A contract welding firm runs its own cells in several plants and pays its own fitters. It needs a floor-standing six-axis arm for MIG welding, complete with wire feeder and torch, to weld steel frames over two shifts. A stopped cell costs more than a spare part, so wearing items must be within reach of one fitter with hand tools. After a power cut the arm must hold still and keep its taught positions. Welding current must never find its way into the control wiring.

The arm goes onto existing steel beds. Each has four M16 threads, at least 24 mm deep, on a 280 mm square, and two 12 mm locating pins at (150, 104) and (-150, -104) mm from the centre. The cabinet's two cables end in size 10B heavy connectors. Gas comes through 8 mm hose at 4 bar. The stocked torch is air-cooled, with a 22 mm barrel.

This is a middle-priced machine. The maker is a machine builder with a small assembly team. It can't pay for hardened moulds or press tools at this volume, or for hand fitting beyond shims.

| Need | Target or limit |
|---|---|
| Volume | 300 a year |
| Load at tool face | 6 kg, centred up to 100 mm ahead and 100 mm aside |
| Reach, column axis to wrist centre | 1,400 mm |
| Speed, three main axes / three wrist axes | at least 140 / 200 deg/s |
| Turn about the column | at least 300 degrees |
| Return to a taught point | within 0.1 mm |
| Mass standing on the bed | at most 210 kg |
| Supply to the motors | 220 V, 4 kW |
| Arm's protection, shop temperature | IP54, 0 to 45 °C |
| Welding current | 350 A |
| Positions kept without power | 6 months |
| Tool face | ISO 9409-1-40-4-M6 |

## Design

**What the load asks of the joints**

The worst pose is the arm stretched out level. I estimate 17 kg for the lower arm, 30 kg for the elbow with feeder, 9 kg for the forearm and 2.3 kg for the wrist. With 6 kg centred 100 mm past the tool face, the shoulder holds 9.81 × (17×0.28 + 30×0.76 + 9×1.02 + 2.3×1.25 + 6×1.44) = 473 N m. The elbow holds 9.81 × (30×0.20 + 9×0.46 + 2.3×0.69 + 6×0.88) = 167 N m. The column lifts nothing, but it swings about 65 kg m². Reaching 140 deg/s in 0.25 s takes 65 × 9.8 = 640 N m, plus the motor's own inertia.

**A plain chain of links**

A parallel linkage would keep the elbow motor low, and a spring balancer would relieve the shoulder. Both add bearings for the owner to maintain, and both take range. A 600 N m reducer carries the 473 N m without help, so the links follow one another directly.

The shoulder stands 170 mm ahead of the column and 520 mm above the bed. The lower arm is 560 mm long. The wrist centre lies 655 mm ahead of the elbow and 150 mm above it. Reach is 170 + 560 + √(655² + 150²) = 1,402 mm.

The lower arm hangs on one side only. A fork would be stiffer, but it would enclose the shoulder and elbow motors, which here come off with four screws each and stand in free air to cool.

**Cables through a turning column**

A motor on the column's axis would be simplest, but it would block the cables' best path. J1 therefore has a hollow 32.5:1 cycloidal reducer, driven by an upright 2 kW motor 106 mm off the axis. Gears of 24 and 82 teeth bring the ratio to 111, and the drive's peak of 1,225 N m covers the swing. The harness rises through a fixed steel tube of 44 mm bore and twists between a clamp in the base and one in the turret. At full turn that is about 550 degrees a metre. Robot cables usually allow 360 at most, so the free length must grow.

The price is backlash. The mesh has 0.12 mm, so the turret casting holds the motor's pilot and the pinion's bearing seat within a 0.05 mm position zone to the reducer seat.

**Shoulder and elbow drives**

J2 and J3 have motors in line with cycloidal reducers of 121:1 and 108:1, rated at 600 and 245 N m. Belts would allow smaller housings but add wear at the most loaded joints. Each motor's pilot is bored in the same set-up as its reducer's seat. The reducers' own main bearings carry the links.

**A slim wrist**

Motors mounted at the wrist would load every joint behind them and widen the nose. The J4 motor sits in the elbow and drives a hollow strain-wave reducer by belt, 80:1 in all. The J5 and J6 motors lie across the forearm, behind side covers. J5 is belt-driven at 100:1. J6 goes by belt, a shaft on the J5 axis and a bevel pair, at 50:1. Tilting J5 therefore also turns the J6 motor, which the controller must correct.

The offset load and the wrist's weight ask about 15 N m of J4 and J5, against ratings of 39 and 22. J6 needs 6 × 9.81 × 0.1 = 5.9 N m, against 11. At all six axes, motor torque times ratio exceeds the drive's rating, so the ratings set the limits. Every motor has a brake. At the shoulder it holds 10 × 121 = 1,210 N m, against the 473 N m of the stretched arm.

**Where the feeder rides, and where the current stops**

On the turret, the feeder would load no lifting joint, but its torch cable would have to follow both shoulder and elbow. On the elbow that cable is short and passes only the wrist axes. I accept the weight there.

The feeder is at welding voltage. It stands on a 15 mm phenolic laminate plate, with its fixing screws sunk so that 4 mm of air remains above them. At the torch, a 3 mm laminate disc, four shouldered bushes and a ceramic pin isolate the bracket. The steel hood is screwed only to the laminate and has no earth bond, which would give welding current a path to the harness.

**Castings at 300 a year**

Permanent moulds are ruled out, and weldments would need jigs and stress relief for shapes this hollow. Sand casting suits the volume. It asks for 1.5 degrees of draft on most walls and 2 to 3 mm of stock on machined faces.

The base is grey iron and the turret ductile iron, because their weight loads no lifting joint. Every casting beyond the shoulder is A356 aluminium. Thick bosses for stop pins, threads and glands stay solid, so the foundry must feed or chill them. The first castings will be sectioned.

Flat covers, steel plates and the hood are laser-cut sheet. The torch bracket is milled. Shafts, hubs and tubes are turned. Motors, reducers, belts, bearings, feeder and torch are bought.

**Loops, stops and zero marks**

Past the turret, the harness loops in 36 mm conduit into the lower arm, runs up inside it, and loops again to the elbow. I estimate bends down to 44 mm radius at the shoulder and 2.4 mm of clearance between the turret's angled gland and the arm's boss. Moving cables usually need a radius of 7.5 diameters, 53 mm for the 7 mm one, so that loop must be widened. The clearance needs a trial over the full range.

Hard stops back up J1 to J3. J2's pin bears the most. It meets the lower arm's flank about 105 mm along from the shoulder axis, so peak torque gives 1,500 / 0.105 = 14.3 kN. With the load midway along the contact, 20 mm out, and a 776 mm³ section modulus, that is about 370 MPa in heat-treated 42CrMo4. The flank's draft shifts the load outward, at worst to 38 mm and 700 MPa, against a yield of about 750. The flank must be milled square there before this stop is tested. A runaway at full speed bends the pin, which is then replaced. The wrist axes have software limits only.

Notches across every joint take a 5 mm key for zeroing.

**Building and repairing it**

The J1 reducer goes into the turret, and both go onto the base. After the bed bolts come the J1 motor, the shoulder drive and the lower arm. The elbow is built on the bench with its drives. Forearm, wrist, wrist motors and belts follow, then harness, grease and covers, and last the feeder and torch.

The J1 motor lifts out with its pinion and bearing. The J2 and J3 motors take their brakes with them, so the arm would drop as they come off. The design can't be released without a lock from link to link at both joints, fitted before the motor screws are loosened; it must bear the stretched arm's 473 and 167 N m, and at any angle, because a failed motor leaves the arm where its brake caught it. A bolt through the lower arm's rims would be simplest, but round the reducers these are only about 14 mm thick at the shoulder and 5.5 mm at the elbow. Where the lock grips the castings, and with what margin, is still to be worked out. The model doesn't have this lock yet at either joint. Two connectors behind the elbow's rear cover part the wrist leads, so the J4 belt comes off without rewiring. With its belt off, a wrist axis has no brake and must be propped. Driven pulleys have no flanges, and belts slide on sideways. The encoder battery sits on its own small cover. The pack is changed while the drivers power the encoders, so no position is lost.

**Check against the brief**

- **Load, 6 kg:** met by the drives at full stretch, on estimated masses. Stiffness is to be tested.
- **Reach:** met, 1,402 mm against 1,400.
- **Speed:** met. The slowest main axis does 160 deg/s against 140, and the slowest wrist axis 220 against 200. At top speed the motors run at up to 294 / 6 × 80 = 3,920 rpm, above their rated 3,000, so only for short moves.
- **Turn about the column:** met, 340 degrees against 300.
- **Return within 0.1 mm:** to be tested, and the main risk. J1's mesh alone allows 0.12 / 82 / 32.5 × 1,402 = 0.063 mm of lost motion at the wrist. If tolerances open the mesh to 0.20 mm, it allows 0.105 mm when a point is approached from both sides. Each point must therefore be taught with J1 coming from the side from which the program will reach it.
- **Mass:** met on an estimate of 188 kg against 210. The first arm will be weighed.
- **Supply:** 220 V met. The three main axes need about 3.1 kW together at 140 deg/s, before losses. Usual losses of over a quarter take that past 4 kW, so the controller must slow moves that combine these axes.
- **IP54 and 0 to 45 °C:** to be tested. IP54 is asked of the arm alone; the feeder stands under an open hood and is not IP54.
- **350 A:** the torch is rated for it, at a duty cycle still to be checked. The insulation is to be tested.
- **Positions without power:** met, 2.4 Ah / 0.3 mA = 8,000 h, about 11 months against 6.
- **Bed, connectors, gas hose and tool face:** met as given, but the anchor bolts, which fill the threads' 24 mm, must be 5 mm shorter lest they bottom. Gas tightness at 4 bar is to be tested.
- **Wearing items within reach of one fitter:** missed at the J2 and J3 motors, which can't come off safely until their locks are designed.
- **Stocked torch:** its 22 mm barrel fits. Whether it has a 4 mm hole for the clamp's pin must be asked.
- **Two shifts:** not shown; the life of reducers and harness must be worked out.
- **Price and volume:** the processes suit 300 a year, but the arm is not costed.

Two weak spots remain. The torch has no collision sensor, so a crash loads bracket and wrist directly. The buyer must be asked whether to add one. With the outer torch cable fitted, J4 and J6 can't use their bare ranges of ±170 and ±360 degrees. The cell must keep their sum within half a turn each way.

design.py (build123d, millimetres) builds the pieces and their assembly, and ends with product, the parts list, where each made piece names the folder of its shop programs. Its other words: bodies: what moves as one, the first standing still; joins: how the copies of a body hold; joints: a tree, each at 0 in the pose drawn; couples: gears, screws, belts and cables; cables: drawn only; order: each copy with the way it comes from, and how far; show: about six seconds of the product at work; stands: false if it is held, hung or bolted down; mounted: what a wall, door or bench holds; carries: the load of its use; yearly: how many are made in a year; spec: the ratings, loads, sizes and flows of such a product; drives: what moves each axis; tools: tool points with their payload; tolerances: datums, sizes and fits that matter, by piece. Part 1 of 5:

FILE: design.py
"""Six-axis MIG welding arm, 6 kg, 1,400 mm reach, with wire feeder and torch."""
import functools
import math
from bisect import bisect
from collections import namedtuple
from itertools import accumulate

from build123d import *


# Axes. In each link's frame x points forward, y along the shoulder axis toward the motors, z up.
SHOULDER_X, SHOULDER_Z = 170, 520
ARM_L = 560
ELBOW_RISE = 150
FOREARM_L = 655
WRIST_L = 110
SWING, LEAN, RAISE = 30, 24, 3

DRAFT = math.tan(math.radians(1.5))
STOCK, LIGHT_STOCK = 3, 2  # machining stock on large and small castings

# Base
FOOT, FOOT_T, FOOT_R, FOOT_HOLES, FOOT_HOLE_D = 330, 20, 12, 280, 18
ANCHOR_GRIP = 24  # the anchor bolts go this far into the cell's steel bed, on whose face the foot stands
ANCHOR_SPOT, ANCHOR_SINK = 32, 2  # spot faces for the anchor bolts' washers
FOOT_PIN_AT, FOOT_PIN, FOOT_PIN_DEPTH = (150, 104), 12, 12  # two H7 holes from below take the bed's locating pins
RELIEF_W, RELIEF_H = 116, 6
DRUM_R, DRUM_TOP, DRUM_WALL = 163, 224, 8
DECK_Z, DECK_T, DECK_PILOT = 195, 18, 4
WEEP_WAY, WEEP_Z, WEEP_D = 225, 200, 7  # drains the well round the reducer
J1_DOWEL_WAY, EARTH_WAY, HARNESS_WAY, HARNESS_Z = 20, 140, 180, 104  # dowel, earth screw and harness clamp, between the reducer's screws
J1_DRAIN_WAY, J1_DRAIN_Z, J1_DRAIN_D, J1_DRAIN_SEAL = 100, 186, 8, 16  # old grease leaves the reducer at its bottom, and runs through a rib to a plug in the drum
BOTTOM_D, BOTTOM_Z, BOTTOM_PCD = 318, 9, 292  # seat of the plate that shuts the drum from below
BOX_X, BOX_W, BOX_TOP, BOX_WALL, BOX_ROOF = -244, 164, 194, 13, 20  # connector box behind the drum
STOP_BLOCK_X, STOP_BLOCK_L, STOP_BLOCK_W, STOP_BLOCK_T, STOP_BLOCK_HOLES = -212, 44, 92, 18, (22, 66)  # J1 stop, outside the turret's rim
STOP_POST_W, STOP_POST_H, STOP_POST_FLARE = 24, 60, 7.5  # its post rises past the pin, whose buffer meets it flat
SOCKET_PITCH, SOCKET_Z, SOCKET_CUT, SOCKET_HOLES = 82, 128, (66, 34), (83, 32)  # size 10B heavy connectors, upright, with the gas inlet between them
LEVER_W, LEVER_PIVOT, LEVER_GRIP = 57, (22, 12), (50, 20)  # their locking levers, swung open: width over all, and places along and above the housing
HATCH_Z, HATCH, HATCH_COVER, HATCH_HOLES, HATCH_CORNER = 42, (126, 40), (138, 60), (112, 50), 3  # the battery and its board come out on a cover of their own
GASKET_T, GASKET_GAP = 1.5, 1.25  # the cover's gasket, free and squeezed
BOARD_AT, BOARD, BOARD_HOLES, BOARD_LIFT, BOARD_PLUGS = (-29, HATCH_Z), (64, 36, 1.6), (56, 28), 8, 19
PACK_AT, PACK_HOLES, GAS_INLET = (33, HATCH_Z), 46, (0, SOCKET_Z)
PLATE_5, PLATE_2 = 5, 2  # steel sheet

# Turret: rows are z, x from and to, y from and to, fullness, parting
SKIRT_R, SKIRT_Z, RIM_R, RIM_Z0, RIM_Z1 = 162, 226, 186, 250, 270
SKIRT_ROOF = 260  # top of the hollow in the skirt
TURRET_ROWS = [(262, -176, 110, -152, 164, 2.4, 0), (335, -176, 104, -152, 164, 2.5, 0), (362, -174, 98, -150, 160, 2.5, 0),
               (376, -154, 84, -130, 140, 2.4, 0), (386, -104, 44, -78, 88, 2.2, 0), (390, -62, 4, -30, 36, 2, 0)]
PEDESTAL_ROWS = [(260, -30, 176, -142, 112, 2.1, 0), (300, -20, 174, -124, 92, 2.2, 0), (345, 0, 184, -84, 62, 2.4, 0),
                 (390, 25, 210, -55, 30, 2.8, 0), (430, 55, 234, -51, 12, 3.2, 0), (480, 80, 252, -50, 3, 3.2, 0)]
TURRET_ROOM_ROWS = [(274, -167, 100, -143, 155, 2.4, 0), (335, -167, 95, -143, 155, 2.5, 0), (357, -165, 89, -141, 151, 2.5, 0),
                    (368, -148, 78, -124, 134, 2.4, 0), (377, -100, 40, -74, 84, 2.2, 0)]
PEDESTAL_ROOM_ROWS = [(276, -14, 165, -124, 94, 2.1, 0), (300, -10, 164, -113, 81, 2.2, 0), (345, 10, 173, -72, 50, 2.4, 0),
                      (390, 36, 198, -44, 19, 2.8, 0), (414, 54, 212, -41, 8, 3, 0)]
RIB_X, RIB_ROWS = 112, [(-74, 262, 350, 32), (-116, 263, 322, 28), (-134, 264, 286, 20)]  # rib on the pedestal: y, z from and to, width
RING_R, JOINT_Y = 110, -60
OUTLET_X, OUTLET_Z, OUTLET_L, OUTLET_W, OUTLET_SLOPE, OUTLET_Y, OUTLET_WALL = 32, 360, 130, 114, 41, -164, 12
OUTLET_END, CONDUIT_Y, CONDUIT_PLATE_W, CONDUIT_PLATE_T, CONDUIT_SCREWS = 63.5, -138, 54, PLATE_5, 94
GLAND_BEND, GLAND_BEND_R, GLAND_WAY = 45, 30, 115  # the gland on the conduit plate is angled, and swivelled forward and outward, past the lower arm's boss
GLAND_RING, GLAND_SPIGOT = 6, 10  # lengths of its lock ring and of the spigot in the conduit
STOP_LUG_X, STOP_LUG_L, STOP_LUG_Y, STOP_LUG_Z = -14, 44, -112, 454
GREASE_LUG_X, GREASE_LUG_L, GREASE_LUG_Z = 131, 74, 650
J1_MOTOR_WAY, J1_MOTOR_Z, TOWER = 110, 395, 138
J2_MOTOR_Y, MOTOR_PAD, MOTOR_TWIST = 5, 136, -25
CHAMBER_Z, CHAMBER_TOP, CHAMBER_R, CHAMBER_ROOF = 266, 294, 88, 312  # gear chamber
J1_PIN, J2_PIN, J2_BUFFER_Y = (164, 240), (135, 386), -98  # roots of the stop pins: x, z
J1_NIPPLE = (171, 0, 280)  # feeds the gear chamber at the wheel's teeth
J1_VENT = (164, 288)  # y, z of the plug that lets air and old grease out at the top of the pinion's bay
J2_NIPPLE = (141, -17)  # its passage runs between two screws of the reducer
TURRET_GLAND = (60, 82, 385)
TURRET_CLAMP = (0, -54, 356)  # the harness twists between this clamp and that in the base
# For lifting, three M12 eye bolts go into the turret, and the arm is folded to J1 0, J2 30 back, J3 45 down, which brings its weight between them.
LIFT_THREADS = [(STOP_LUG_X, -58, STOP_LUG_Z - 1), (112, -16, GREASE_LUG_Z - 1), (TURRET_GLAND[0], 132, TURRET_GLAND[2])]

# J1 gearing
MODULE, PINION_TEETH, WHEEL_TEETH, BACKLASH = 2, 24, 82, 0.06
J1_CENTRES = MODULE * (PINION_TEETH + WHEEL_TEETH) / 2
CENTRES_ZONE = 0.05  # position of the pinion's two seats to the reducer's: it moves the mesh's 0.12 of backlash by 0.02 at most
WHEEL_Z, WHEEL_T, WHEEL_BORE, WHEEL_PCD = 270, 14, 62, 76
PINION_Z, PINION_T, PINION_SHANK, PINION_COLLAR, PINION_BEARING_Z = 268, 18, 35, 40, 305
PINION_TOP, PINION_SCREW_Z, PINION_KEYWAY = 388, 310, 27
TUBE_D, TUBE_BORE, TUBE_FLANGE, TUBE_FLANGE_T, TUBE_PCD, TUBE_TOP = 50, 44, 88, 6, 70, 303
TUBE_TIP, TUBE_LEAD_IN = 46.5, 4  # the cone that opens the shaft seal's lip, to DIN 3760
TUBE_PILOT_L = 12  # the tube centres and seals in the reducer's bore
J1_SEAL = (50, 72, 8)
GUIDE_BORE, GUIDE_NECK, GUIDE_SHOULDER, GUIDE_TOP, GUIDE_BELL = 42, 58, 307, 318, 7  # the bell mouth over the tube turns with the turret and the harness
RV_C = namedtuple("RV_C", "carrier bore pcd case length flange seat flange_t case_pcd sleeve")(176, 56, 125, 182, 68, 222, 55, 25, 204, 92)

# Cycloidal reducers of J2 and J3: z points to the output from the flange's seat
Cycloid = namedtuple("Cycloid", "seat_y flange flange_t pcd screw spigot spigot_l case_h out out_h out_pcd out_screw out_step web sump drain_way")
J2_RV = Cycloid(-42, 183, 24, 167, 8, 150, 22, 38, 128, 46, 104, 12, 30, 16, 78, 270)
J3_RV = Cycloid(-50, 133, 22, 121, 6, 108, 17, 38, 94, 45, 72, 8, 28, 13, 52, 60)
INPUT_HUB, INPUT_GAP = 32, 8
# Grease goes in at a nipple on the motor's side, through the reducer and its cranks' bores into a sump in the lower arm, and out at a plug in the arm's recess.
CRANK_WAY, SUMP_DEPTH, SUMP_LEDGE = 6, 3, 3  # an O-ring on the ledge keeps it from the output screws
DRAIN, PORT_RIB = 10, 22  # thread of the plugs; width of a rib that carries a grease passage

# Strain wave reducers: z points out of the output face. J5 takes the catalogue's hat-type unit, whose flange is at the input end.
# J6 takes a cup-type unit, whose flange closes the wrist's nose; it is ordered with a small output for the tool flange and a long shaft for the bevel gear
Wave = namedtuple("Wave", "flange flange_z0 flange_z1 pcd count screw body body_z0 body_z1 out out_pcd out_count out_screw shaft end bore")
J4_WAVE = Wave(115, -21, -12, 102, 12, 4, 90, -48.5, -5, 76, 57, 12, 4, 45, -54.5, 29)
J5_WAVE = Wave(80, -31, -26, 72, 12, 3, 63, -35, -5, 48, 26, 8, 4, 8, -44.5, 0)
J6_WAVE = Wave(79, -9, -4, 71, 8, 3, 63, -38, -3.5, 30, 17, 6, 4, 10, -80, 0)
J4_OUT_X, J5_OUT_Y, J6_OUT_X, J4_INPUT_PCD = 197, 26, 96, 39
WAVE_SHOULDER = 1  # a solid input shaft's shoulder stands so far out of its housing

# AC servo motors: z along the shaft from the flange face
Motor = namedtuple("Motor", "frame flange_t pcd screw pilot pilot_l shaft shaft_l length cap cap_l rotor stack plug key_z key_l")
J1_MOTOR = Motor(130, 10, 145, 8, 110, 6, 19, 40, 200, 84, 85, 68, 110, -22.5, 10, 22)
J2_MOTOR = Motor(130, 10, 145, 8, 110, 6, 19, 40, 122, 76, 28, 72, 66, 22.5, 10, 22)
J3_MOTOR = Motor(130, 10, 145, 8, 110, 6, 19, 40, 102, 76, 26, 72, 46, -22.5, 10, 22)
J4_MOTOR = Motor(60, 7, 70, 5, 50, 3, 14, 30, 112, 54, 24, 30, 60, 0, 9, 20)
WRIST_MOTOR = Motor(40, 5, 46, 3, 30, 2.5, 8, 25, 82, 37, 18, 19, 44, 180, 7, 16)
PLUG_R, PLUG_L = 78, 30  # angled plugs of the large motors
MOTOR_SEAL = (19, 35, 7)  # the large motors' noses face grease, and they are ordered with this oil seal
SMALL_PLUG = (14, 22, 12)  # keyed angled plugs of the small motors: wide, long, high

# DIN 6885 keys by shaft: width, how far they stand out, depth in the hub. The hollow 30 takes a small one
Key = namedtuple("Key", "width out room")
KEYS = {8: Key(3, 1.2, 1.4), 10: Key(3, 1.2, 1.4), 14: Key(5, 2, 2.3), 19: Key(6, 2.5, 2.8), 30: Key(3, 1.2, 1.4)}
KEY_L, SET_SCREW, SET_SCREW_L = 10, 3, 4  # the keys of the made shafts, and the screws that keep keyed hubs in place

# Toothed belts, HTD: pitch, teeth of belt, motor pulley and driven pulley, width
Belt = namedtuple("Belt", "pitch teeth small large width depth land back start")
J4_BELT = Belt(5, 50, 20, 32, 15, 2.1, 0.57, 1.1, 6)
J5_BELT = Belt(3, 160, 24, 30, 9, 1.15, 0.38, 0.8, 2)
J6_BELT = Belt(3, 211, 24, 24, 9, 1.15, 0.38, 0.8, 2)
PULLEY_FLANGE, PULLEY_PLAY, PULLEY_Y = 1, 1.3, 59
END_RECESS, END_WASHER = (13, 1.5), (12, 3.2, 0, 1)  # an end screw draws each driven wrist pulley onto its shoulder
GAUGE_HOLE = 5  # in each motor plate, for the spring balance that sets the belt's tension

# Lower arm
ARM_PARTING, ARM_BOSS_R, ARM_HEAD_R, ARM_ROOT_W, ARM_NECK_W = -100, 110, 75, 160, 132
ARM_FACE_Y = -62
ARM_FACES = (310, 230)  # shoulder and elbow are faced so wide that no stock is left standing
ARM_OUTSIDE = [(-130, -130), (-130, 110), (-140, 250), (-140, 455), (-127, 650)]  # y, z
ARM_INSIDE = [(ARM_FACE_Y + STOCK, 650), (ARM_FACE_Y + STOCK, 478), (-82, 420), (-82, 175), (ARM_FACE_Y + STOCK, 114), (ARM_FACE_Y + STOCK, -130)]
ARM_ROOM = [(103, 138, -122, -69), (118, 138, -123, -69), (177, 136, -127, -89), (250, 132, -133, -89), (418, 124, -133, -89), (476, 120, -131, -69), (484, 120, -130, -69)]  # z, width, y from and to
SHOULDER_RECESS, ELBOW_RECESS = (68, 104, 25), (50, -82, 22)  # radius, place and radius of the tip
HOLDERS = ((90, -92, 1), (ARM_L - 64, -100, -1))  # conduit holders: z, floor, way into the arm
CONDUIT_D, HOLDER_D, HOLDER_L, HOLDER_RISE, HOLDER_TAB = 36, 44, 14, 25, 14
RAMP_SLOPES, RAMP_LIFTS, RAMP_BACK, RAMP_L = (30, 25), (6, 4), 18, 29  # each holder stands on a cast ramp, which sends its conduit out over the joint's screws
RAMP_SECTION = [(12, 0), (13, -4), (18, -4), (20, 20)]  # one half, x and y from the holder's seat: two cheeks keep its foot from turning
LINER_D, HOLDER_NECK = 28, (4, 6)  # inside the arm the harness runs in a sealed sleeve, from one holder's neck to the other's
LUG_R, LUG_FOOT, J3_UP_STOP = 99, (88, 224), 134  # lug behind the arm's head, which the J3 pin meets at this angle

# Elbow: rows are x, z from and to, -y from and to, fullness, parting
ELBOW_BACK, BARREL_R, BARREL_END, BULKHEAD = -78, 71, 202, 12
ELBOW_ROWS = [(ELBOW_BACK - 2 * STOCK, 88, 214, -112, 58, 3.6, 0), (-10, 88, 215, -112, 58, 3.6, 0), (64, 88, 216, -112, 58, 3.6, 0),
              (118, 88, 214, -90, 60, 2.7, 0), (164, 90, 210, -60, 60, 2, 0)]
ELBOW_ROOM_ROWS = [(ELBOW_BACK + BULKHEAD, 96, 206, -104, 50, 3.6, 0), (-10, 96, 207, -104, 50, 3.6, 0), (64, 96, 208, -104, 50, 3.6, 0),
                   (112, 97, 205, -82, 51, 2.7, 0), (138, 100, 200, -60, 50, 2.2, 0)]
ELBOW_CHEEK = [(-68, 120), (-84, -30), (-44, -88), (30, -100), (81, -79), (178, 108), (150, 140)]  # x, z
CHEEK_POCKET, CHEEK_POCKET_Y = [(88, -34), (152, 90), (82, 90)], -26
ELBOW_CHEEK_Y, ELBOW_RING_R, J3_PIN = -53, 76, (60, 73)
CHEEK_THREAD_Z, CHEEK_THREAD_PITCH = 65, 32  # two spare threads in the cheek's front edge
BARREL_THREAD_X, BARREL_THREAD_WAYS = 195, (168, 192)  # and two for an index plate beside the J4 seam
SIDE_BOX_X, SIDE_BOX_Z, SIDE_BOX_L, SIDE_BOX_H, SIDE_BOX_Y, SIDE_BOX_WALL = 66, 161, 96, 122, -103, 13
SIDE_CONDUIT, SIDE_GAS, SIDE_LEAD = (78, 140), (86, 190), (52, 184)
SIDE_CLAMP_Y = -86  # a clamp behind the conduit gland keeps the pull of the J3 loop from the plugs
FEEDER_PAD_X, FEEDER_PAD_Z, FEEDER_PAD_HOLES = 30, 230, (110, 60)
ELBOW_GLAND = (14, 114, 110)
REAR_COVER_ROWS = [(-146, 110, 192, -88, 36, 2.8, 0), (-140, 99, 203, -101, 47, 3.2, 0), (-124, 91, 211, -109, 55, 3.5, 0), (ELBOW_BACK + LIGHT_STOCK, 88, 214, -112, 58, 3.6, 0)]
REAR_ROOM_ROWS = [(-141, 113, 189, -85, 33, 2.8, 0), (-136, 103, 199, -97, 43, 3.2, 0), (-122, 96, 206, -104, 50, 3.5, 0), (ELBOW_BACK + 6, 92, 210, -108, 54, 3.6, 0)]
REAR_SCREWS, REAR_GRIP = [(-48, 166), (12, 204), (12, 98), (104, 151)], 12  # y, z
REAR_SCALLOP_R, REAR_SCALLOP_WAYS = 6, (180, 90, 270, 0)
J4_WINDOW, J4_PLATE, J4_PLATE_SCREWS = (68, 64), (62, 92, PLATE_5), (24, 78)
# The wrist's power and encoder connectors differ in size, so neither plug goes into the other's socket.
WRIST_CONNECTORS, CONNECTOR_THREADS, CONNECTOR_L = [(-26, 118), (-22, 186)], (20, 16), 26  # unplugged, they free the J4 belt and the forearm
WRIST_LEADS = (5, 4)  # power and encoder lead of each wrist motor; they twist between two clips behind the J4 tube and one on the hub
LEAD_PLATE_D, LEAD_PLATE_HOLE, LEAD_PLATE_T, LEAD_PLATE_EAR, LEAD_POST_AT, LEAD_POST_L = 60, 28, 4, 11, (19, 33), 40  # carries the rear clips, and keeps the leads from pulley and belt
LEAD_ANGLE_W, LEAD_ANGLE_T, LEAD_ANGLE_R, LEAD_ANGLE_CORNER = 40, 3, 3, 8  # the angle on the hub that carries the front clip
LEAD_ANGLE_Z, LEAD_ANGLE_TOP, LEAD_ANGLE_END, LEAD_ANGLE_SCREWS = 12.5, 40, 264, [(-10, 34), (10, 34)]
HUB_CLIP_X, HUB_CLIP_D = 252, 12
SHAFT_GUARD_D, SHAFT_GUARD_BORE, SHAFT_GUARD_SEAT, SHAFT_GUARD_SEAT_L, SHAFT_GUARD_END = 40, 36, 39, 8, 130  # a fixed tube shuts the J4 input shaft off from the cable room
J4_SEAT_L, GUARD_COLLAR_D, GUARD_PLAY = 33, 62, (0.1, 0.3)  # its collar lies between the reducer and the floor of its seat; play across and along
J4_SHAFT_D, J4_SHAFT_BORE, J4_SHAFT_SEAT, J4_SHAFT_FLANGE, J4_SHAFT_END, J4_KEY_X = 32, 24, 30, 51, -108, -85
J4_TUBE_D, J4_TUBE_BORE, J4_TUBE_SEAT, J4_TUBE_END = 22, 16, 20, -109  # pressed into the hub up to a shoulder; its tail runs in a bearing in the input shaft
J4_SEAL = (100, 120, 8)
HUB_D, HUB_X0, HUB_X1, HUB_BOSS, HUB_BOLT_R, HUB_BOLT_SPREAD = 132, 203, 216, J4_SEAL[0], 61, 13

# Forearm and wrist
COLLAR_X, COLLAR_END, COLLAR_SEAT, NECK_END, NECK_R = 207, 240, 234, 312, 51
FORE_X, FORE_H, FORE_Y, FORE_REAR_R = 306, 104, 55, 36
FORK_X, FORK_GAP = 566, 86
SCOOP_R, SCOOP_DEPTH, SCOOP_SLOPE = 40, 13, 22  # under the fork's root, for the wrist's nose
HANGER_WAY, HANGER_FACE, HANGER_X, HANGER_PITCH = 225, 57, 252, 28  # flat on the neck with two blanked threads for a torch cable hanger
FORE_ROOM_X, FORE_WINDOW_X, FORE_WINDOW_H, LEDGE_Y = (326, 552), (346, 500), 50, 49
WRIST_PLATE, WRIST_PLATE_SCREWS = (58, 76, 4), [(-20, 32), (20, 32), (0, -32)]
COVER_Y, COVER_LIP, COVER_BEVEL, COVER_WALL, COVER_GRIP = 79, 7, 21, 4, 6
COVER_ROOM, COVER_RELIEF_D = 2, 38  # reliefs, milled with the joint face, leave this room over the shafts and pulleys and round the J5 reducer's flange
COVER_SCREWS = [(445, 46), (445, -46), (548, 46), (548, -46), (FOREARM_L + 47, 0), (FORE_X + 7, 0)]
WRIST_R, WRIST_Y, NOSE_R, WRIST_ROOM_R, WRIST_ROOM_Y = 43, 41, 40, 31, 31
WRIST_FLOOR_Y, WRIST_NEST = 21, (65, 30)  # the J5 reducer reaches into the wrist body: floor of its screws, and the nest's diameter and floor
NOSE_PAD, NOSE_PORT_X, NOSE_FILL_WAY = (46, 24, 44), 46, 132  # pad under the nose: long, wide, from the axis; grease ports of the bevel gears
TRUNNION_PILOT, TRUNNION_D, TRUNNION_LIP, TRUNNION_END, TRUNNION_PCD = 36, 50, 52, 57, 43
SHIELD_D, SHIELD_GAP = 62, 0.6  # the trunnion's rim covers the bearing, whose outer ring floats
BEVEL_MODULE, BEVEL_TEETH, BEVEL_FACE, BEVEL_BACK, BEVEL_BORE, BEVEL_HUB = 1.5, 20, 6, 29.5, 10, 22
BEVEL_FRONT, BEVEL_KEY, BEVEL_SHIM = 16, 23, (16, 10.1, 0, 0.5)  # the shafts' ends and keys, and the shim that sets the mesh
FLANGE_D, FLANGE_PCD, FLANGE_BORE, FLANGE_RECESS, FLANGE_PIN = 50, 40, 25, 10, 6  # ISO 9409-1-40-4-M6; 6 of the recess stay free over its screws

# Ball bearings: bore, outside, width
B6907, B6806, B6704, B6810, B6900 = (35, 55, 10), (30, 42, 7), (20, 27, 4), (50, 65, 7), (10, 22, 6)

# Stop pins of J1, J2 and J3: each stands in an H7 seat, and a sunk screw only keeps it there
STOP_D, STOP_SEAT, STOP_L, STOP_SINK, BUFFER_D = 20, 30, 38, 10, 26

# Zero marks: a notch on each side of every joint; a 5 mm key drops into both when the axis is at zero
NOTCH_W, NOTCH_DEPTH, J1_NOTCH_WAY = 5, 4, 135
J1_NOTCH, J2_NOTCH, J3_NOTCH, J4_NOTCH, J5_NOTCH, J6_NOTCH, FLANGE_NOTCH = 158, 107, 73, 70, 41, 39, 24  # from the axis to the middle of the round end
DOWEL, HUB_DOWEL, DOWEL_L, DOWEL_PLAY = 8, 6, 20, 0.1  # these clock base, lower arm and forearm on their pilots

# Feeder plate, hood and feeder
PLATE_X0, PLATE_X1, PLATE_Y0, PLATE_Y1, PLATE_T = -82, 170, -103, 90, 15
HOOD_X0, HOOD_X1, HOOD_Z0, HOOD_TOP, HOOD_HOLE = -88, 166, 230, 480, 42
HOOD_T, HOOD_BEND_R, HOOD_CORNER = 3, 3, 4
PORT_RING_D, PORT_RING_H, PORT_RING_BORE, PORT_RING_THREAD, PORT_RING_NUT = 54, 3, 35, 40, (46, 4.5)  # bright ring in the round port
HOOD_SCREW_XS = (-62, 30, 147)
WIRE_Z, FEED_MOTOR_AT, FEEDER_FOOT = 341, (53, 309), (68, 0, 128, 80)
FEEDER_NOSE_X, BOOT_X0, BOOT_X1 = 128, 166, 337
BOOT_SCREWS, BOOT_ROLL = (40, 140), 235  # two screws join the strain relief's shells; the way their heads face
GUARD_R, GUARD_BEND, GUARD_WAY, GUARD_RIBS = 90, 66, -36, (17, 4.2, 12)  # spring guard on the torch cable; its turns: first at, step, count

# Torch bracket, from the tool flange's face; the torch has a 45 degree neck
DISC_D, DISC_T, DISC_SPIGOT, FOOT_PLATE_T, KNUCKLE_Z, KNUCKLE_W = 62, 3, 5, 26, 55, 18
KNUCKLE_PIN, KNUCKLE_PIN_AT = 4, 8.5
BUSH_D, BUSH_L, BUSH_COLLAR, BUSH_COLLAR_T = 8, 8, 12, 2  # insulating bushes of the four screws
LINK_T, LINK_R, LINK_W, LINK_REACH, LINK_DROP = 14, 12, 22, 58, 56
LINK_BOSS_R, LINK_BOSS_OFF = 14, (-2, 3)  # round boss on the link's bend, with a blanked thread for a cable clip
TORCH_AT, TORCH_DIP, TORCH_D, NECK_BEND, NECK_BEND_R, NECK_RUN, NOZZLE_AT, NOZZLE_END = (162, 167), 12, 22, 45, 70, 58, 58, 130
CLAMP_L, CLAMP_W, CLAMP_H, CAP_H, CLAMP_GAP, CLAMP_SCREWS = 32, 46, 70, 17, 1, (18, 34)
TORCH_PIN, TORCH_PIN_L, TORCH_PIN_OUT = 4, 12, 4  # in the lower jaw: sets the torch's roll and reach

HARNESS_D, HARNESS_CLAMP_W, HARNESS_STUD = 25, 16, (8, 12)  # the bundle that goes up the arm, and the clamps' width and stud
LINED_CLIP_W, LINED_CLIP_WALL, LINED_CLIP_LEGS = 12, 2.3, 1.6  # rubber-lined P-clips for M5
ORING_CORD, ORING_GROOVE = 2, (2.7, 1.6)  # squeezed by a fifth
GRIP_FIT = 0.02  # interference of a pressed pin, taken off the bore
FIT = 0.04  # play of a pilot in its H7 bore, taken off the shaft
PITCH = {3: 0.5, 4: 0.7, 5: 0.8, 6: 1, 8: 1.25, 10: 1.5, 12: 1.75, 16: 1.5, 20: 1.5, 32: 1.5, 40: 1.5}  # from 16: gland threads
CLEAR = {3: 3.4, 4: 4.5, 5: 5.5, 6: 6.6, 8: 9, 10: 11, 12: 13.5}
HEAD = {3: 5.5, 4: 7, 5: 8.5, 6: 10, 8: 13, 10: 16, 12: 18, 16: 24}
WASHER = {6: (12, 6.4, 0, 1.6), 8: (16, 8.4, 0, 1.6), 12: (24, 13, 0, 2.5), 16: (30, 17, 0, 3)}  # ISO 7089
LOCK_WASHER = (11.8, 6.8, 0, 1.6)  # DIN 127 B, pressed flat
SOCKET = {3: 2.5, 4: 3, 5: 4, 6: 5, 8: 6, 10: 8, 12: 10, 16: 14}


def at_x(x):
    """Sketch plane across the link, with coordinates y, z."""
    return Plane.YZ.offset(x)


def at_y(y):
    """Sketch plane beside the link, with coordinates x, z; it faces -y."""
    return Plane.XZ.offset(-y)


def at_z(z):
    return Plane.XY.offset(z)


def polar(r, angle):
    return r * math.cos(math.radians(angle)), r * math.sin(math.radians(angle))


def slab(plane, u, v, width, height, corner, turn=0):
    """A rectangle with round corners about u, v on a plane."""
    with BuildSketch(plane) as s:
        with Locations((u, v)):
            RectangleRounded(width, height, corner, rotation=turn)
    return s.sketch


def disc(plane, u, v, r):
    with BuildSketch(plane) as s:
        with Locations((u, v)):
            Circle(r)
    return s.sketch


def outline(plane, points, corner=0):
    with BuildSketch(plane) as s:
        with BuildLine():
            Polyline(*points, close=True)
        make_face()
        if corner:
            fillet(s.vertices(), corner)
    return s.sketch


def half_section(points):
    """Radius, height points, to revolve about z."""
    return outline(Plane.XZ, points)


def cast_pad(u, v, width, height, corner, y, turn=0):
    """Adds a pad that stands on the parting at y = 0 and narrows with its draft to these sizes at y."""
    more = DRAFT * abs(y)
    loft([slab(at_y(0), u, v, width + 2 * more, height + 2 * more, corner + more, turn), slab(at_y(y), u, v, width, height, corner, turn)])


def cast_boss(u, v, r, y):
    loft([disc(at_y(0), u, v, r + DRAFT * abs(y)), disc(at_y(y), u, v, r)])


def draft_ends(plane, u0, u1, v0, v1, reach):
    """Trims the part being built to flat sides that lean from the parting plane and come to these places reach from it."""
    sides = lambda h, more: outline(plane.offset(h), corners((u0 + u1) / 2, (v0 + v1) / 2, u1 - u0 + 2 * more, v1 - v0 + 2 * more))
    loft([sides(-reach, 0), sides(0, DRAFT * reach), sides(reach, 0)], ruled=True, mode=Mode.INTERSECT)


def section(x, y0, y1, z0, z1, n, mid):
    """A casting's outline across X: y0 to y1 wide at the parting mid, z0 to z1 high, with draft. n: 2 an ellipse, 6 nearly square."""
    y, half, edges = (y0 + y1) / 2, (y1 - y0) / 2, []
    for high in (z1 - mid, z0 - mid):
        lean = DRAFT * abs(high)
        turns = [k * math.pi / 400 for k in range(401)]
        rise = [abs(math.sin(t)) ** (2 / n) if 0 < k < 400 else 0 for k, t in enumerate(turns)]
        fine = [Vector(x, y + (half - lean * r) * math.copysign(abs(math.cos(t)) ** (2 / n), math.cos(t)), mid + high * r) for t, r in zip(turns, rise)]
        run = [0, *accumulate((b - a).length for a, b in zip(fine, fine[1:]))]
        spots = [(bisect(run, s := run[-1] * k / 12) - 1, s) for k in range(1, 12)]
        points = [fine[0], *(fine[i] + (fine[i + 1] - fine[i]) * ((s - run[i]) / (run[i + 1] - run[i])) for i, s in spots), fine[-1]]
        ways = [Vector(0, -lean, way * high).normalized() * (run[-1] / 12) for way in (1, -1)]
        edges.append(Edge.make_spline(points, ways, parameters=list(range(13)), scale=False))
    return Wire(edges)


def even(rows, count=14):
    """Rows at even steps, on curves that pass through the given ones and never overshoot them."""
    steps = [math.hypot(b[0] - a[0], max(abs(v - u) for u, v in zip(a[1:5], b[1:5]))) for a, b in zip(rows, rows[1:])]
    rates = [[(v - u) / h for u, v in zip(a, b)] for a, b, h in zip(rows, rows[1:], steps)]
    slopes = [rates[0], *([2 * p * q / (p + q) if p * q > 0 else 0 for p, q in zip(a, b)] for a, b in zip(rates, rates[1:])), rates[-1]]
    out = []
    for i in range(count):
        s, k = i * sum(steps) / (count - 1), 0
        while k < len(steps) - 1 and s > steps[k]:
            s, k = s - steps[k], k + 1
        t, h = s / steps[k], steps[k]
        out.append([(1 + 2 * t) * (1 - t) ** 2 * a + t * (1 - t) ** 2 * h * p + t * t * (3 - 2 * t) * b + t * t * (t - 1) * h * q
                    for a, b, p, q in zip(rows[k], rows[k + 1], slopes[k], slopes[k + 1])])
    return out


@functools.cache
def lofted(rows, upright):
    return Solid.make_loft([(UPRIGHT if upright else LENGTHWISE) * section(*row) for row in even(rows)])


def body(rows, upright=False):
    """A smooth solid through rows, along x or upright."""
    return lofted(tuple(rows), upright)


UPRIGHT = Plane((0, 0, 0), x_dir=(0, 0, 1), z_dir=(0, 1, 0))
LENGTHWISE = Plane((0, 0, 0), x_dir=(1, 0, 0), z_dir=(0, -1, 0))

FRONT, BACK, FAR, NEAR, UP, DOWN = (1, 0, 0), (-1, 0, 0), (0, 1, 0), (0, -1, 0), (0, 0, 1), (0, 0, -1)
STANDING = (Align.CENTER, Align.CENTER, Align.MIN)

# Machined features. Holes open toward "way" at their points; kind is drill, tap, tap through, ream, ream blind, sink (flat bottom), mill or bore (H7).
Holes = namedtuple("Holes", "way points d depth kind lead", defaults=("drill", 0))
# A milled flat about "point", "length" along "along", from which "above" is taken off; without a corner radius it is faced right over.
Flat = namedtuple("Flat", "way point along length width above corner", defaults=(0,))
# A slot as wide as its cutter, between two centres on a face.
Slot = namedtuple("Slot", "way start end width depth")


def seat(point, way, along=None):
    """The frame at a point whose z is the given way."""
    return Location(Plane(origin=point, x_dir=along, z_dir=way))


def step(point, way, by):
    return tuple(p + by * w for p, w in zip(point, way))


def zero_notch(way, centre, outward, r, depth=NOTCH_DEPTH):
    """One half of a zero mark, in the rim of a face."""
    return Slot(way, step(centre, outward, r + 2 * NOTCH_W), step(centre, outward, r), NOTCH_W, depth)


def stop_seat(name, point, way, face, above):
    return {name + " spot face": Holes(way, [step(point, way, above)], face, above, "sink"), name + " seat": Holes(way, [point], STOP_D, STOP_SEAT, "bore"),
            name + " thread": Holes(way, [step(point, way, -STOP_SEAT)], 6, 14, "tap")}


def grease_port(name, point, way, passage, size=DRAIN, thread=16):
    return {name + " passage": Holes(way, [point], size - PITCH[size], passage), name + " thread": Holes(way, [point], size, thread, "tap")}


def oblong(plane, u, v, length, width):
    with BuildSketch(plane) as s:
        with Locations((u, v)):
            SlotOverall(length, width)
    return s.sketch


def circle_of(centre, way, pcd, angles):
    """Points of a bolt circle; angles is a list, or a count and the first angle."""
    if isinstance(angles, tuple):
        angles = [angles[1] + 360 * k / angles[0] for k in range(angles[0])]
    u, v = [k for k in range(3) if not way[k]]
    return [tuple(c + dict(zip((u, v), polar(pcd / 2, a))).get(k, 0) for k, c in enumerate(centre)) for a in angles]


def corners(u, v, width, height):
    return [(u + a * width / 2, v + b * height / 2) for a, b in ((-1, -1), (1, -1), (1, 1), (-1, 1))]


def cut(*features):
    """Takes machined features out of the part being built."""
    for f in features:
        if isinstance(f, Flat):
            with Locations(seat(f.point, f.way, f.along)):
                if not f.corner:
                    Box(f.length, f.width, f.above, align=STANDING, mode=Mode.SUBTRACT)
            if f.corner:
                extrude(slab(Plane(seat(f.point, f.way, f.along)), 0, 0, f.length, f.width, f.corner), f.above, dir=f.way, mode=Mode.SUBTRACT)
            continue
        if isinstance(f, Slot):
            run = Vector(f.end) - Vector(f.start)
            extrude(oblong(Plane(seat(f.start, f.way, run)), run.length / 2, 0, run.length + f.width, f.width), -f.depth, dir=f.way, mode=Mode.SUBTRACT)
            continue
        r = f.d / 2
        points = [(0, 0), (r + f.lead, 0), (r, -f.lead), (r, -f.depth)] if f.lead else [(0, 0), (r, 0), (r, -f.depth)]
        if f.kind == "tap":  # drilled three pitches past the thread
            core, floor = (f.d - PITCH[f.d]) / 2, -f.depth - 3 * PITCH[f.d]
            points += [(core, -f.depth), (core, floor), (0, floor - 0.36 * core)]
        elif f.kind == "ream blind":  # drilled 2 past the reamer
            points += [(r - 0.1, -f.depth), (r - 0.1, -f.depth - 2), (0, -f.depth - 2 - 0.36 * r)]
        else:
            points.append((0, -f.depth))
        tool = Solid.revolve(half_section(points).face(), 360, Axis.Z)
        add([tool.moved(seat(p, f.way)) for p in f.points], mode=Mode.SUBTRACT)


def threads(*features):
    return [{"male": False, "d": f.d, "pitch": PITCH[f.d], "from": list(p), "to": list(step(p, f.way, -f.depth))}
            for f in features if isinstance(f, Holes) and f.kind.startswith("tap") for p in f.points]


def turned(points):
    """Revolves radius, height points about z in the part being built."""
    revolve(half_section(points), Axis.Z)


def rod(d, z0, z1, at=(0, 0), mode=Mode.ADD):
    extrude(disc(at_z(z0), *at, d / 2), z1 - z0, mode=mode)


def flank(module, teeth, backlash):
    """Radius and half angle of an involute tooth, from root to tip."""
    pitch_r, angle = module * teeth / 2, math.radians(20)
    base_r, root_r, tip_r = pitch_r * math.cos(angle), pitch_r - 1.25 * module, pitch_r + module
    involute = lambda r: math.tan(a := math.acos(min(base_r / r, 1))) - a
    half = (math.pi * module / 2 - backlash) / (2 * pitch_r) + involute(pitch_r)
    return [(r, math.degrees(half - involute(r))) for r in (root_r, pitch_r - 0.8 * module, pitch_r + 0.1 * module, tip_r)]


def gear_outline(z, teeth):
    """A spur gear with a tooth on +x."""
    root, low, middle, tip = flank(MODULE, teeth, BACKLASH)
    root = (root[0], root[1] + math.degrees(0.09 * MODULE / root[0]))
    with BuildSketch(at_z(z)) as s:
        with BuildLine():
            for k in range(teeth):
                at = lambda p, side, turn=k: polar(p[0], 360 * turn / teeth + side * p[1])
                Line(at(root, -1), at(low, -1))
                ThreePointArc(at(low, -1), at(middle, -1), at(tip, -1))
                ThreePointArc(at(tip, -1), at(tip, 0), at(tip, 1))
                ThreePointArc(at(tip, 1), at(middle, 1), at(low, 1))
                Line(at(low, 1), at(root, 1))
                Line(at(root, 1), at(root, -1, k + 1))
        make_face()
    return s.sketch


def belt_radii(b):
    return b.small * b.pitch / (2 * math.pi), b.large * b.pitch / (2 * math.pi)


def belt_centres(b):
    """The distance between the pulleys at which the belt is taut."""
    (r1, r2), length = belt_radii(b), b.teeth * b.pitch
    centres = length / 4
    for _ in range(20):
        a = math.asin((r1 - r2) / centres)
        centres = (length - r1 * (math.pi + 2 * a) - r2 * (math.pi - 2 * a)) / (2 * math.cos(a))
    return centres


J1_MOTOR_AT = polar(J1_CENTRES, J1_MOTOR_WAY)
J4_MOTOR_Y = belt_centres(J4_BELT)
J5_MOTOR_X, J6_MOTOR_X = FOREARM_L - belt_centres(J5_BELT), FOREARM_L - belt_centres(J6_BELT)
FLANGE_CORNERS = (4, 45)


# ---------------------------------------------------------------- Base
DECK_UNDER = DECK_Z - DECK_T
BOX_SCREWS = [(y, z) for y in (BOX_WALL / 2 - BOX_W / 2, BOX_W / 2 - BOX_WALL / 2) for z in (26, 102, 178)]
BASE_CUTS = {
    "feet": Flat(DOWN, (-40, 0, 0), FRONT, 430, FOOT + 10, STOCK + 1),
    "anchor holes": Holes(DOWN, [(x, y, 0) for x, y in corners(0, 0, FOOT_HOLES, FOOT_HOLES)], FOOT_HOLE_D, FOOT_T),
    "anchor spot faces": Holes(UP, [(x, y, FOOT_T) for x, y in corners(0, 0, FOOT_HOLES, FOOT_HOLES)], ANCHOR_SPOT, ANCHOR_SINK, "sink"),
    "locating holes": Holes(DOWN, [(k * FOOT_PIN_AT[0], k * FOOT_PIN_AT[1], 0) for k in (-1, 1)], FOOT_PIN, FOOT_PIN_DEPTH, "ream blind"),
    "deck underside": Holes(DOWN, [(0, 0, DECK_UNDER - STOCK - 1)], 160, STOCK + 1, "mill"),
    "rim": Holes(UP, [(0, 0, DRUM_TOP + STOCK + 1)], 2 * DRUM_R + 4, STOCK + 1, "mill"),
    "J1 zero notch": zero_notch(UP, (0, 0, DRUM_TOP), (*polar(1, J1_NOTCH_WAY), 0), J1_NOTCH),
    "weep hole": Holes((*polar(1, WEEP_WAY), 0), [(*polar(DRUM_R - 2, WEEP_WAY), WEEP_Z)], WEEP_D, 14),
    "reducer seat": Holes(UP, [(0, 0, DECK_Z + DECK_PILOT)], RV_C.carrier, DECK_PILOT, "bore", 0.8),
    "tube hole": Holes(UP, [(0, 0, DECK_Z)], RV_C.bore + 1, DECK_T, "mill"),
    "reducer holes": Holes(UP, circle_of((0, 0, DECK_Z), UP, RV_C.pcd, (9, 0)), CLEAR[10], DECK_T),
    "dowel hole": Holes(UP, circle_of((0, 0, DECK_Z), UP, RV_C.pcd, [J1_DOWEL_WAY]), DOWEL + DOWEL_PLAY, DECK_T),
    "tube screws": Holes(UP, circle_of((0, 0, DECK_Z), UP, TUBE_PCD, (4, 45)), 6, DECK_T, "tap through"),
    "earth screw": Holes(UP, circle_of((0, 0, DECK_Z), UP, RV_C.pcd, [EARTH_WAY]), 6, DECK_T, "tap through"),
    "clamp stud": Holes(UP, circle_of((0, 0, DECK_Z), UP, RV_C.pcd, [HARNESS_WAY]), 8, DECK_T, "tap through"),
    "drain seal recess": Holes(UP, circle_of((0, 0, DECK_Z), UP, RV_C.pcd, [J1_DRAIN_WAY]), J1_DRAIN_SEAL, ORING_GROOVE[1], "sink"),
    "drain hole": Holes(UP, circle_of((0, 0, DECK_Z), UP, RV_C.pcd, [J1_DRAIN_WAY]), J1_DRAIN_D, DECK_Z - J1_DRAIN_Z),
    **grease_port("J1 drain", (*polar(DRUM_R - 3, J1_DRAIN_WAY), J1_DRAIN_Z), (*polar(1, J1_DRAIN_WAY), 0), DRUM_R + 3 - RV_C.pcd / 2),
    "bottom seat": Holes(DOWN, [(0, 0, 0)], BOTTOM_D, BOTTOM_Z, "mill"),
    "bottom screws": Holes(DOWN, circle_of((0, 0, BOTTOM_Z), DOWN, BOTTOM_PCD, (4, 45)), 5, FOOT_T - BOTTOM_Z, "tap through"),
    "stop pad": Flat(UP, (STOP_BLOCK_X, 0, BOX_TOP), FRONT, STOP_BLOCK_L + 18, STOP_BLOCK_W + 18, STOCK + 1, 10),
    "stop screws": Holes(UP, [(x, y, BOX_TOP) for x, y in corners(STOP_BLOCK_X, 0, *STOP_BLOCK_HOLES)], 10, BOX_ROOF, "tap through"),
    "box face": Flat(BACK, (BOX_X, 0, BOX_TOP / 2), FAR, BOX_W + 20, BOX_TOP + 10, STOCK + 3),
    "box screws": Holes(BACK, [(BOX_X, y, z) for y, z in BOX_SCREWS], 5, 10, "tap"),
}


@functools.cache
def base_body():
    with BuildPart() as base:
        extrude(slab(at_z(-STOCK), 0, 0, FOOT, FOOT, FOOT_R), FOOT_T + STOCK, taper=2)
        fillet(base.edges().group_by(Axis.Z)[-1], 2)
        top = DRUM_TOP + STOCK
        loft([disc(at_z(FOOT_T - 2), 0, 0, DRUM_R), disc(at_z(top), 0, 0, DRUM_R - math.tan(math.radians(1.1)) * (top - FOOT_T))])
        extrude(slab(at_z(-STOCK), (BOX_X - 125.5) / 2, 0, -BOX_X - 114.5, BOX_W + 8, 6), BOX_TOP + STOCK, taper=1.1)
        fillet(base.edges().filter_by_position(Axis.Z, BOX_TOP - 0.1, BOX_TOP + 0.1).filter_by(GeomType.LINE).filter_by(Axis.X), 6)
        extrude(slab(at_z(BOX_TOP), STOP_BLOCK_X, 0, STOP_BLOCK_L + 6, STOP_BLOCK_W + 6, 4), STOCK, taper=10)
        extrude(disc(at_z(top), 0, 0, DRUM_R - 12), DECK_Z + 1 - top, taper=2, mode=Mode.SUBTRACT)  # well round the reducer
        extrude(disc(at_z(DECK_Z + 1), 0, 0, RV_C.carrier / 2 + 9), DECK_PILOT - 1, taper=30)
    return base.part


@functools.cache
def base_room():
    low, high, deck = DRUM_R - DRUM_WALL, DRUM_R - DRUM_WALL - 3.5, DECK_Z - 11
    with BuildPart() as room:
        with BuildSketch(Plane.XZ) as drum:
            Polygon((0, -STOCK), (low, -STOCK), (high, deck), (86, deck), (74, DECK_UNDER - STOCK), (TUBE_D / 2 - STOCK, DECK_UNDER - STOCK),
                    (TUBE_D / 2 - STOCK, DECK_Z + DECK_PILOT), (0, DECK_Z + DECK_PILOT), align=None)
            fillet(drum.vertices().group_by(Axis.X)[-2], 8)
        revolve(axis=Axis.Z)
        extrude(slab(at_x(-120), 0, (BOX_TOP + FOOT_T - BOX_ROOF) / 2, BOX_W - 2 * BOX_WALL, BOX_TOP - FOOT_T - BOX_ROOF, 10), BOX_X + 110)
        extrude(slab(at_z(DECK_UNDER - STOCK), *polar((DRUM_R + RV_C.pcd / 2) / 2, J1_DRAIN_WAY), DRUM_R - RV_C.pcd / 2, PORT_RIB, 2, J1_DRAIN_WAY), DECK_T, taper=-5, mode=Mode.SUBTRACT)
        for way in range(45, 360, 90):  # lugs for the bottom plate
            extrude(slab(at_z(BOTTOM_Z - STOCK), *polar(BOTTOM_PCD / 2 + 8, way), 34, 18, 8, way), FOOT_T - BOTTOM_Z + STOCK, mode=Mode.SUBTRACT)
        for x, length, turn in ((-50, FOOT + 116, 0), (0, FOOT + 16, 90)):  # reliefs between the four feet
            extrude(slab(at_z(-STOCK), x, 0, length, RELIEF_W + 2, 5, turn), RELIEF_H + STOCK, taper=15)
    return room.part


def make_base():
    with BuildPart() as base:
        add(base_body())
        add(base_room(), mode=Mode.SUBTRACT)
        cut(*BASE_CUTS.values())
    return base.part


# ---------------------------------------------------------------- Turret
OUTLET_WAY = (polar(1, OUTLET_SLOPE)[0], 0, polar(1, OUTLET_SLOPE)[1])
OUTLET_ACROSS = (-OUTLET_WAY[2], 0, OUTLET_WAY[0])
OUTLET_COVER_SCREWS = corners(0, 0, OUTLET_L - 18, OUTLET_W - 16)
J1_SEAT_Z = DECK_Z + RV_C.seat
J1_PILOT_L, J2_SEAT_L = J1_MOTOR.pilot_l + 1, J2_RV.spigot_l + 6


def on_outlet(along, across, y):
    return step(step((OUTLET_X, y, OUTLET_Z), OUTLET_WAY, along), OUTLET_ACROSS, across)

def cycloid_seat(rv, x, z, depth):
    """The seat of a cycloidal reducer's case. It runs on into the motor's pilot bore, and both are finished in one set-up."""
    return {"flange recess": Holes(NEAR, [(x, JOINT_Y, z)], rv.flange + 1, rv.seat_y - JOINT_Y, "mill"),
            "reducer seat": Holes(NEAR, [(x, rv.seat_y, z)], rv.spigot, depth, "bore", 0.8),
            "reducer screws": Holes(NEAR, circle_of((x, rv.seat_y, z), NEAR, rv.pcd, (16, 11.25)), rv.screw, 2 * rv.screw + 3, "tap")}


def motor_seat(name, motor, centre, way, twist, depth, thread=13):
    return {name + " pilot": Holes(way, [centre], motor.pilot, depth, "bore"),
            name + " seal recess": Holes(way, [centre], motor.pilot + 2 * ORING_GROOVE[1], ORING_GROOVE[0], "mill", 0.4),
            name + " screws": Holes(way, circle_of(centre, way, motor.pcd, (4, 45 + twist)), motor.screw, thread, "tap")}


def nipple_seat(name, point, way, above, passage):
    return {name + " spot face": Holes(way, [step(point, way, above)], 13, above, "sink"), **grease_port(name, point, way, passage, 8, 8)}


TURRET_CUTS = {
    "skirt": Holes(DOWN, [(0, 0, SKIRT_Z - 10)], 2 * SKIRT_R + 10, 10, "mill"),
    "J1 flange recess": Holes(DOWN, [(0, 0, SKIRT_Z)], RV_C.flange + 4, J1_SEAT_Z - SKIRT_Z, "mill"),
    "J1 reducer seat": Holes(DOWN, [(0, 0, J1_SEAT_Z)], RV_C.case, CHAMBER_Z - J1_SEAT_Z, "bore", 0.8),
    "seal seat": Holes(DOWN, [(0, 0, CHAMBER_TOP)], J1_SEAL[1], GUIDE_SHOULDER - CHAMBER_TOP, "bore", 0.8),
    "guide hole": Holes(DOWN, [(0, 0, GUIDE_SHOULDER)], GUIDE_NECK + 1, CHAMBER_ROOF - GUIDE_SHOULDER, "mill"),
    "J1 zero notch": zero_notch(DOWN, (0, 0, SKIRT_Z), (*polar(1, J1_NOTCH_WAY), 0), J1_NOTCH),
    "J1 reducer screws": Holes(DOWN, circle_of((0, 0, J1_SEAT_Z), DOWN, RV_C.case_pcd, (8, J1_MOTOR_WAY + 22.5)), 10, 18, "tap"),
    "J1 motor pad": Flat(UP, (*J1_MOTOR_AT, J1_MOTOR_Z), FRONT, TOWER + 22, TOWER + 22, 10, 12),
    **motor_seat("J1 motor", J1_MOTOR, (*J1_MOTOR_AT, J1_MOTOR_Z), UP, 0, J1_PILOT_L),
    "J1 motor shaft hole": Holes(UP, [(*J1_MOTOR_AT, J1_MOTOR_Z - J1_PILOT_L)], 62, J1_MOTOR_Z - J1_PILOT_L - PINION_BEARING_Z - B6907[2] - 2, "mill"),
    "pinion bearing seat": Holes(UP, [(*J1_MOTOR_AT, PINION_BEARING_Z + B6907[2] + 2)], B6907[1], PINION_BEARING_Z + B6907[2] + 2 - CHAMBER_TOP, "bore"),  # the outer ring floats, and comes out with the motor
    "gland face": Holes(UP, [step(TURRET_GLAND, UP, STOCK + 4)], 46, STOCK + 4, "mill"),
    "gland thread": Holes(UP, [TURRET_GLAND], 32, 13, "tap through"),
    "buffer spot face": Holes(UP, [(STOP_LUG_X, J2_BUFFER_Y, STOP_LUG_Z + 2)], 22, 3, "sink"),
    "buffer thread": Holes(UP, [(STOP_LUG_X, J2_BUFFER_Y, STOP_LUG_Z - 1)], 6, 12, "tap"),
    "lifting spot faces": Holes(UP, [step(p, UP, 5) for p in LIFT_THREADS], 31, 5, "sink"),
    "lifting threads": Holes(UP, LIFT_THREADS, 12, 23, "tap"),
    **nipple_seat("J2 nipple", (*J2_NIPPLE, GREASE_LUG_Z - 1), UP, 4, 64),
    "shoulder face": Holes(NEAR, [(SHOULDER_X, JOINT_Y - 8, SHOULDER_Z)], 2 * RING_R + 8, 8, "mill"),
    **cycloid_seat(J2_RV, SHOULDER_X, SHOULDER_Z, J2_SEAT_L),
    "J2 zero notch": zero_notch(NEAR, (SHOULDER_X, JOINT_Y, SHOULDER_Z), BACK, J2_NOTCH),
    "outlet face": Flat(NEAR, on_outlet(0, 0, OUTLET_Y), OUTLET_WAY, OUTLET_L + 10, OUTLET_W + 10, STOCK + 1, 12),
    "cover screws": Holes(NEAR, [on_outlet(u, v, OUTLET_Y) for u, v in OUTLET_COVER_SCREWS], 4, 8, "tap"),
    **stop_seat("J2 pin", (J2_PIN[0], JOINT_Y, J2_PIN[1]), NEAR, 40, 12),
    "J2 motor pad": Holes(FAR, [(SHOULDER_X, J2_MOTOR_Y + 12, SHOULDER_Z)], 190, 12, "mill"),
    **motor_seat("J2 motor", J2_MOTOR, (SHOULDER_X, J2_MOTOR_Y, SHOULDER_Z), FAR, MOTOR_TWIST, J2_MOTOR_Y - J2_RV.seat_y - J2_SEAT_L),
    **stop_seat("J1 pin", (J1_PIN[0], 0, J1_PIN[1]), FRONT, 30, RIM_R + 2 - J1_PIN[0]),
    **nipple_seat("J1 nipple", J1_NIPPLE, FRONT, 8, J1_NIPPLE[0] - CHAMBER_R + 1),
    **grease_port("J1 vent", (J1_MOTOR_AT[0], *J1_VENT), FAR, 38),
    "clamp stud": Holes(DOWN, [(*TURRET_CLAMP[:2], CHAMBER_TOP)], HARNESS_STUD[0], CHAMBER_ROOF - CHAMBER_TOP, "tap through"),
}
OUTLET_CUTS = {
    "conduit face": Flat(OUTLET_WAY, on_outlet(OUTLET_END, 0, CONDUIT_Y - 4), FAR, CONDUIT_PLATE_W + 16, OUTLET_W + 16, 14, 9),
    "conduit hole": Holes(OUTLET_WAY, [on_outlet(OUTLET_END, 0, CONDUIT_Y)], 36, OUTLET_WALL, "mill"),
    "conduit plate screws": Holes(OUTLET_WAY, [on_outlet(OUTLET_END, k * CONDUIT_SCREWS / 2, CONDUIT_Y) for k in (-1, 1)], 5, 10, "tap"),
}


@functools.cache
def turret_body():
    with BuildPart() as turret:
        with BuildSketch(Plane.XZ) as rim:
            Polygon((0, SKIRT_Z - 9), (SKIRT_R - 1, SKIRT_Z - 9), (SKIRT_R + 3, RIM_Z0 - 8), (RIM_R, RIM_Z0), (RIM_R, RIM_Z1), (0, RIM_Z1 + 9), align=None)
            fillet(rim.vertices().group_by(Axis.X)[-1], 7)
        revolve(axis=Axis.Z)
        draft_ends(at_y(0), -2 * RIM_R, 2 * RIM_R, SKIRT_Z - LIGHT_STOCK, SHOULDER_Z, RIM_R + 1)
        add(body(TURRET_ROWS, upright=True))
        add(body(PEDESTAL_ROWS, upright=True))
        cast_boss(SHOULDER_X, SHOULDER_Z, RING_R, JOINT_Y - STOCK)
        cast_pad(SHOULDER_X, SHOULDER_Z, MOTOR_PAD, MOTOR_PAD, 16, J2_MOTOR_Y + STOCK, MOTOR_TWIST)
        cast_pad(OUTLET_X, OUTLET_Z, OUTLET_L, OUTLET_W, 5, OUTLET_Y - STOCK, OUTLET_SLOPE)
        cast_pad(STOP_LUG_X, STOP_LUG_Z - 48, STOP_LUG_L, 96, 6, STOP_LUG_Y)
        cast_pad(GREASE_LUG_X, GREASE_LUG_Z - 28, GREASE_LUG_L, 56, 4, -33)
        cast_pad(J1_MOTOR_AT[0], J1_MOTOR_Z + STOCK - 18, TOWER, 36, 8, J1_MOTOR_AT[1] + TOWER / 2)
        cast_boss(*J2_PIN, 18, JOINT_Y - STOCK)
        cast_pad(TURRET_GLAND[0] - 4, TURRET_GLAND[2] + STOCK - 27, 58, 54, 6, LIFT_THREADS[2][1] + 18)
        loft([slab(at_y(y), RIB_X, (z0 + z1) / 2, width, z1 - z0, 0.45 * width) for y, z0, z1, width in RIB_ROWS], ruled=True)
    return turret.part


@functools.cache
def turret_room():
    """The cable room over the gear chamber, open at the outlet box."""
    with BuildPart() as room:
        add(body(TURRET_ROOM_ROWS, upright=True))
        add(body(PEDESTAL_ROOM_ROWS, upright=True))
        extrude(slab(at_y(-34), OUTLET_X, OUTLET_Z, OUTLET_L - 2 * OUTLET_WALL, OUTLET_W - 2 * OUTLET_WALL, 16, OUTLET_SLOPE), -34 - OUTLET_Y + STOCK)
        rod(38, 340, TURRET_GLAND[2] - 13, TURRET_GLAND[:2])
        loft([disc(at_z(250), 0, 0, CHAMBER_R + 32), disc(at_z(CHAMBER_ROOF), 0, 0, CHAMBER_R + 4)], mode=Mode.SUBTRACT)
        rod(76, 250, J1_MOTOR_Z, J1_MOTOR_AT, Mode.SUBTRACT)
        extrude(slab(at_z(J1_MOTOR_Z - 21), *J1_MOTOR_AT, TOWER, TOWER, 12), 30, mode=Mode.SUBTRACT)
        loft([disc(at_y(-6), *J2_PIN, 14), disc(at_y(-80), *J2_PIN, 26)], mode=Mode.SUBTRACT)
        for port in (TURRET_CUTS["J1 nipple passage"], TURRET_CUTS["J1 vent passage"]):  # ribs on the floor
            extrude(slab(Plane(seat(port.points[0], port.way, UP)), -PORT_RIB / 2, 0, 2 * PORT_RIB, PORT_RIB, 8), -port.depth, mode=Mode.SUBTRACT)
    return room.part


@functools.cache
def gear_room():
    """Under the turret: reducer seat, gear chamber, the pinion's bay and the hollow of the skirt."""
    under = SKIRT_Z - STOCK - 6
    with BuildPart() as room:
        with BuildSketch(at_z(under)) as hollow:
            Circle(SKIRT_R - 9)
            Circle(RV_C.flange / 2 + 11, mode=Mode.SUBTRACT)
            with Locations((SKIRT_R, -8)):
                Rectangle(2 * SKIRT_R, 56, mode=Mode.SUBTRACT)  # rib that carries the stop pin
        extrude(amount=SKIRT_ROOF - under)
        turned([(0, under), (RV_C.flange / 2 - 1, under), (RV_C.flange / 2 - 1, J1_SEAT_Z - STOCK), (CHAMBER_R, J1_SEAT_Z - STOCK), (CHAMBER_R, CHAMBER_TOP - 4),
                (CHAMBER_R - 4, CHAMBER_TOP), (GUIDE_NECK / 2 - STOCK, CHAMBER_TOP), (GUIDE_NECK / 2 - STOCK, CHAMBER_ROOF), (0, CHAMBER_ROOF)])
        rod(58, CHAMBER_Z, CHAMBER_TOP, J1_MOTOR_AT)
        rod(B6907[1] - 2 * STOCK, CHAMBER_TOP, J1_MOTOR_Z + 10, J1_MOTOR_AT)
    return room.part


def cycloid_room(rv, x, z):
    with BuildPart() as room:
        for d, y in ((rv.flange + 1 - 2 * STOCK, rv.seat_y - STOCK), (rv.spigot - 2 * STOCK, rv.seat_y + rv.spigot_l + 6 - STOCK)):
            extrude(disc(at_y(JOINT_Y - STOCK), x, z, d / 2), JOINT_Y - STOCK - y, taper=1.5)
    return room.part


def make_turret():
    with BuildPart() as turret:
        add(turret_body())
        for room in (turret_room(), gear_room(), cycloid_room(J2_RV, SHOULDER_X, SHOULDER_Z)):
            add(room, mode=Mode.SUBTRACT)
        cut(*TURRET_CUTS.values(), *OUTLET_CUTS.values())
    return turret.part


# ---------------------------------------------------------------- Lower arm
def output_angles(rv):
    """Three groups of three screws."""
    return [group + k * rv.out_step for group in (60, 180, 300) for k in (-1, 0, 1)]


def output_seat(name, rv, z, pocket, faced, notch):
    face = rv.seat_y - rv.out_h
    return {name + " face": Holes(FAR, [(0, ARM_FACE_Y + STOCK + 1, z)], faced, STOCK + 1, "mill"),
            name + " pocket": Holes(FAR, [(0, ARM_FACE_Y, z)], pocket, ARM_FACE_Y - face - 5, "mill"),
            name + " output seat": Holes(FAR, [(0, face + 5, z)], rv.out, 5, "bore", 0.8),
            name + " seal ledge": Holes(FAR, [(0, face, z)], rv.sump + 2 * SUMP_LEDGE, ORING_GROOVE[1], "mill"),
            name + " sump": Holes(FAR, [(0, face - ORING_GROOVE[1], z)], rv.sump, SUMP_DEPTH - ORING_GROOVE[1], "mill"),
            name + " drain": Holes(NEAR, circle_of((0, face - rv.web, z), NEAR, rv.sump - DRAIN - 2, [rv.drain_way]), DRAIN, rv.web - SUMP_DEPTH, "tap through"),
            name + " holes": Holes(FAR, circle_of((0, face, z), FAR, rv.out_pcd, output_angles(rv)), CLEAR[rv.out_screw], rv.web + STOCK),
            name + " dowel hole": Holes(FAR, circle_of((0, face, z), FAR, rv.out_pcd, [0]), DOWEL + DOWEL_PLAY, rv.web + STOCK),
            name + " zero notch": zero_notch(FAR, (0, ARM_FACE_Y, z), BACK, notch),
            name + " screw floor": Holes(NEAR, [(0, face - rv.web - STOCK, z)], rv.out_pcd + WASHER[rv.out_screw][0] + 2, STOCK, "mill")}


RAMPS = [Plane((0, floor - lift, z), x_dir=(way, 0, 0), z_dir=(0, *polar(1, 180 - way * slope)))
         for (z, floor, way), slope, lift in zip(HOLDERS, RAMP_SLOPES, RAMP_LIFTS)]  # y runs down the ramp, into the arm
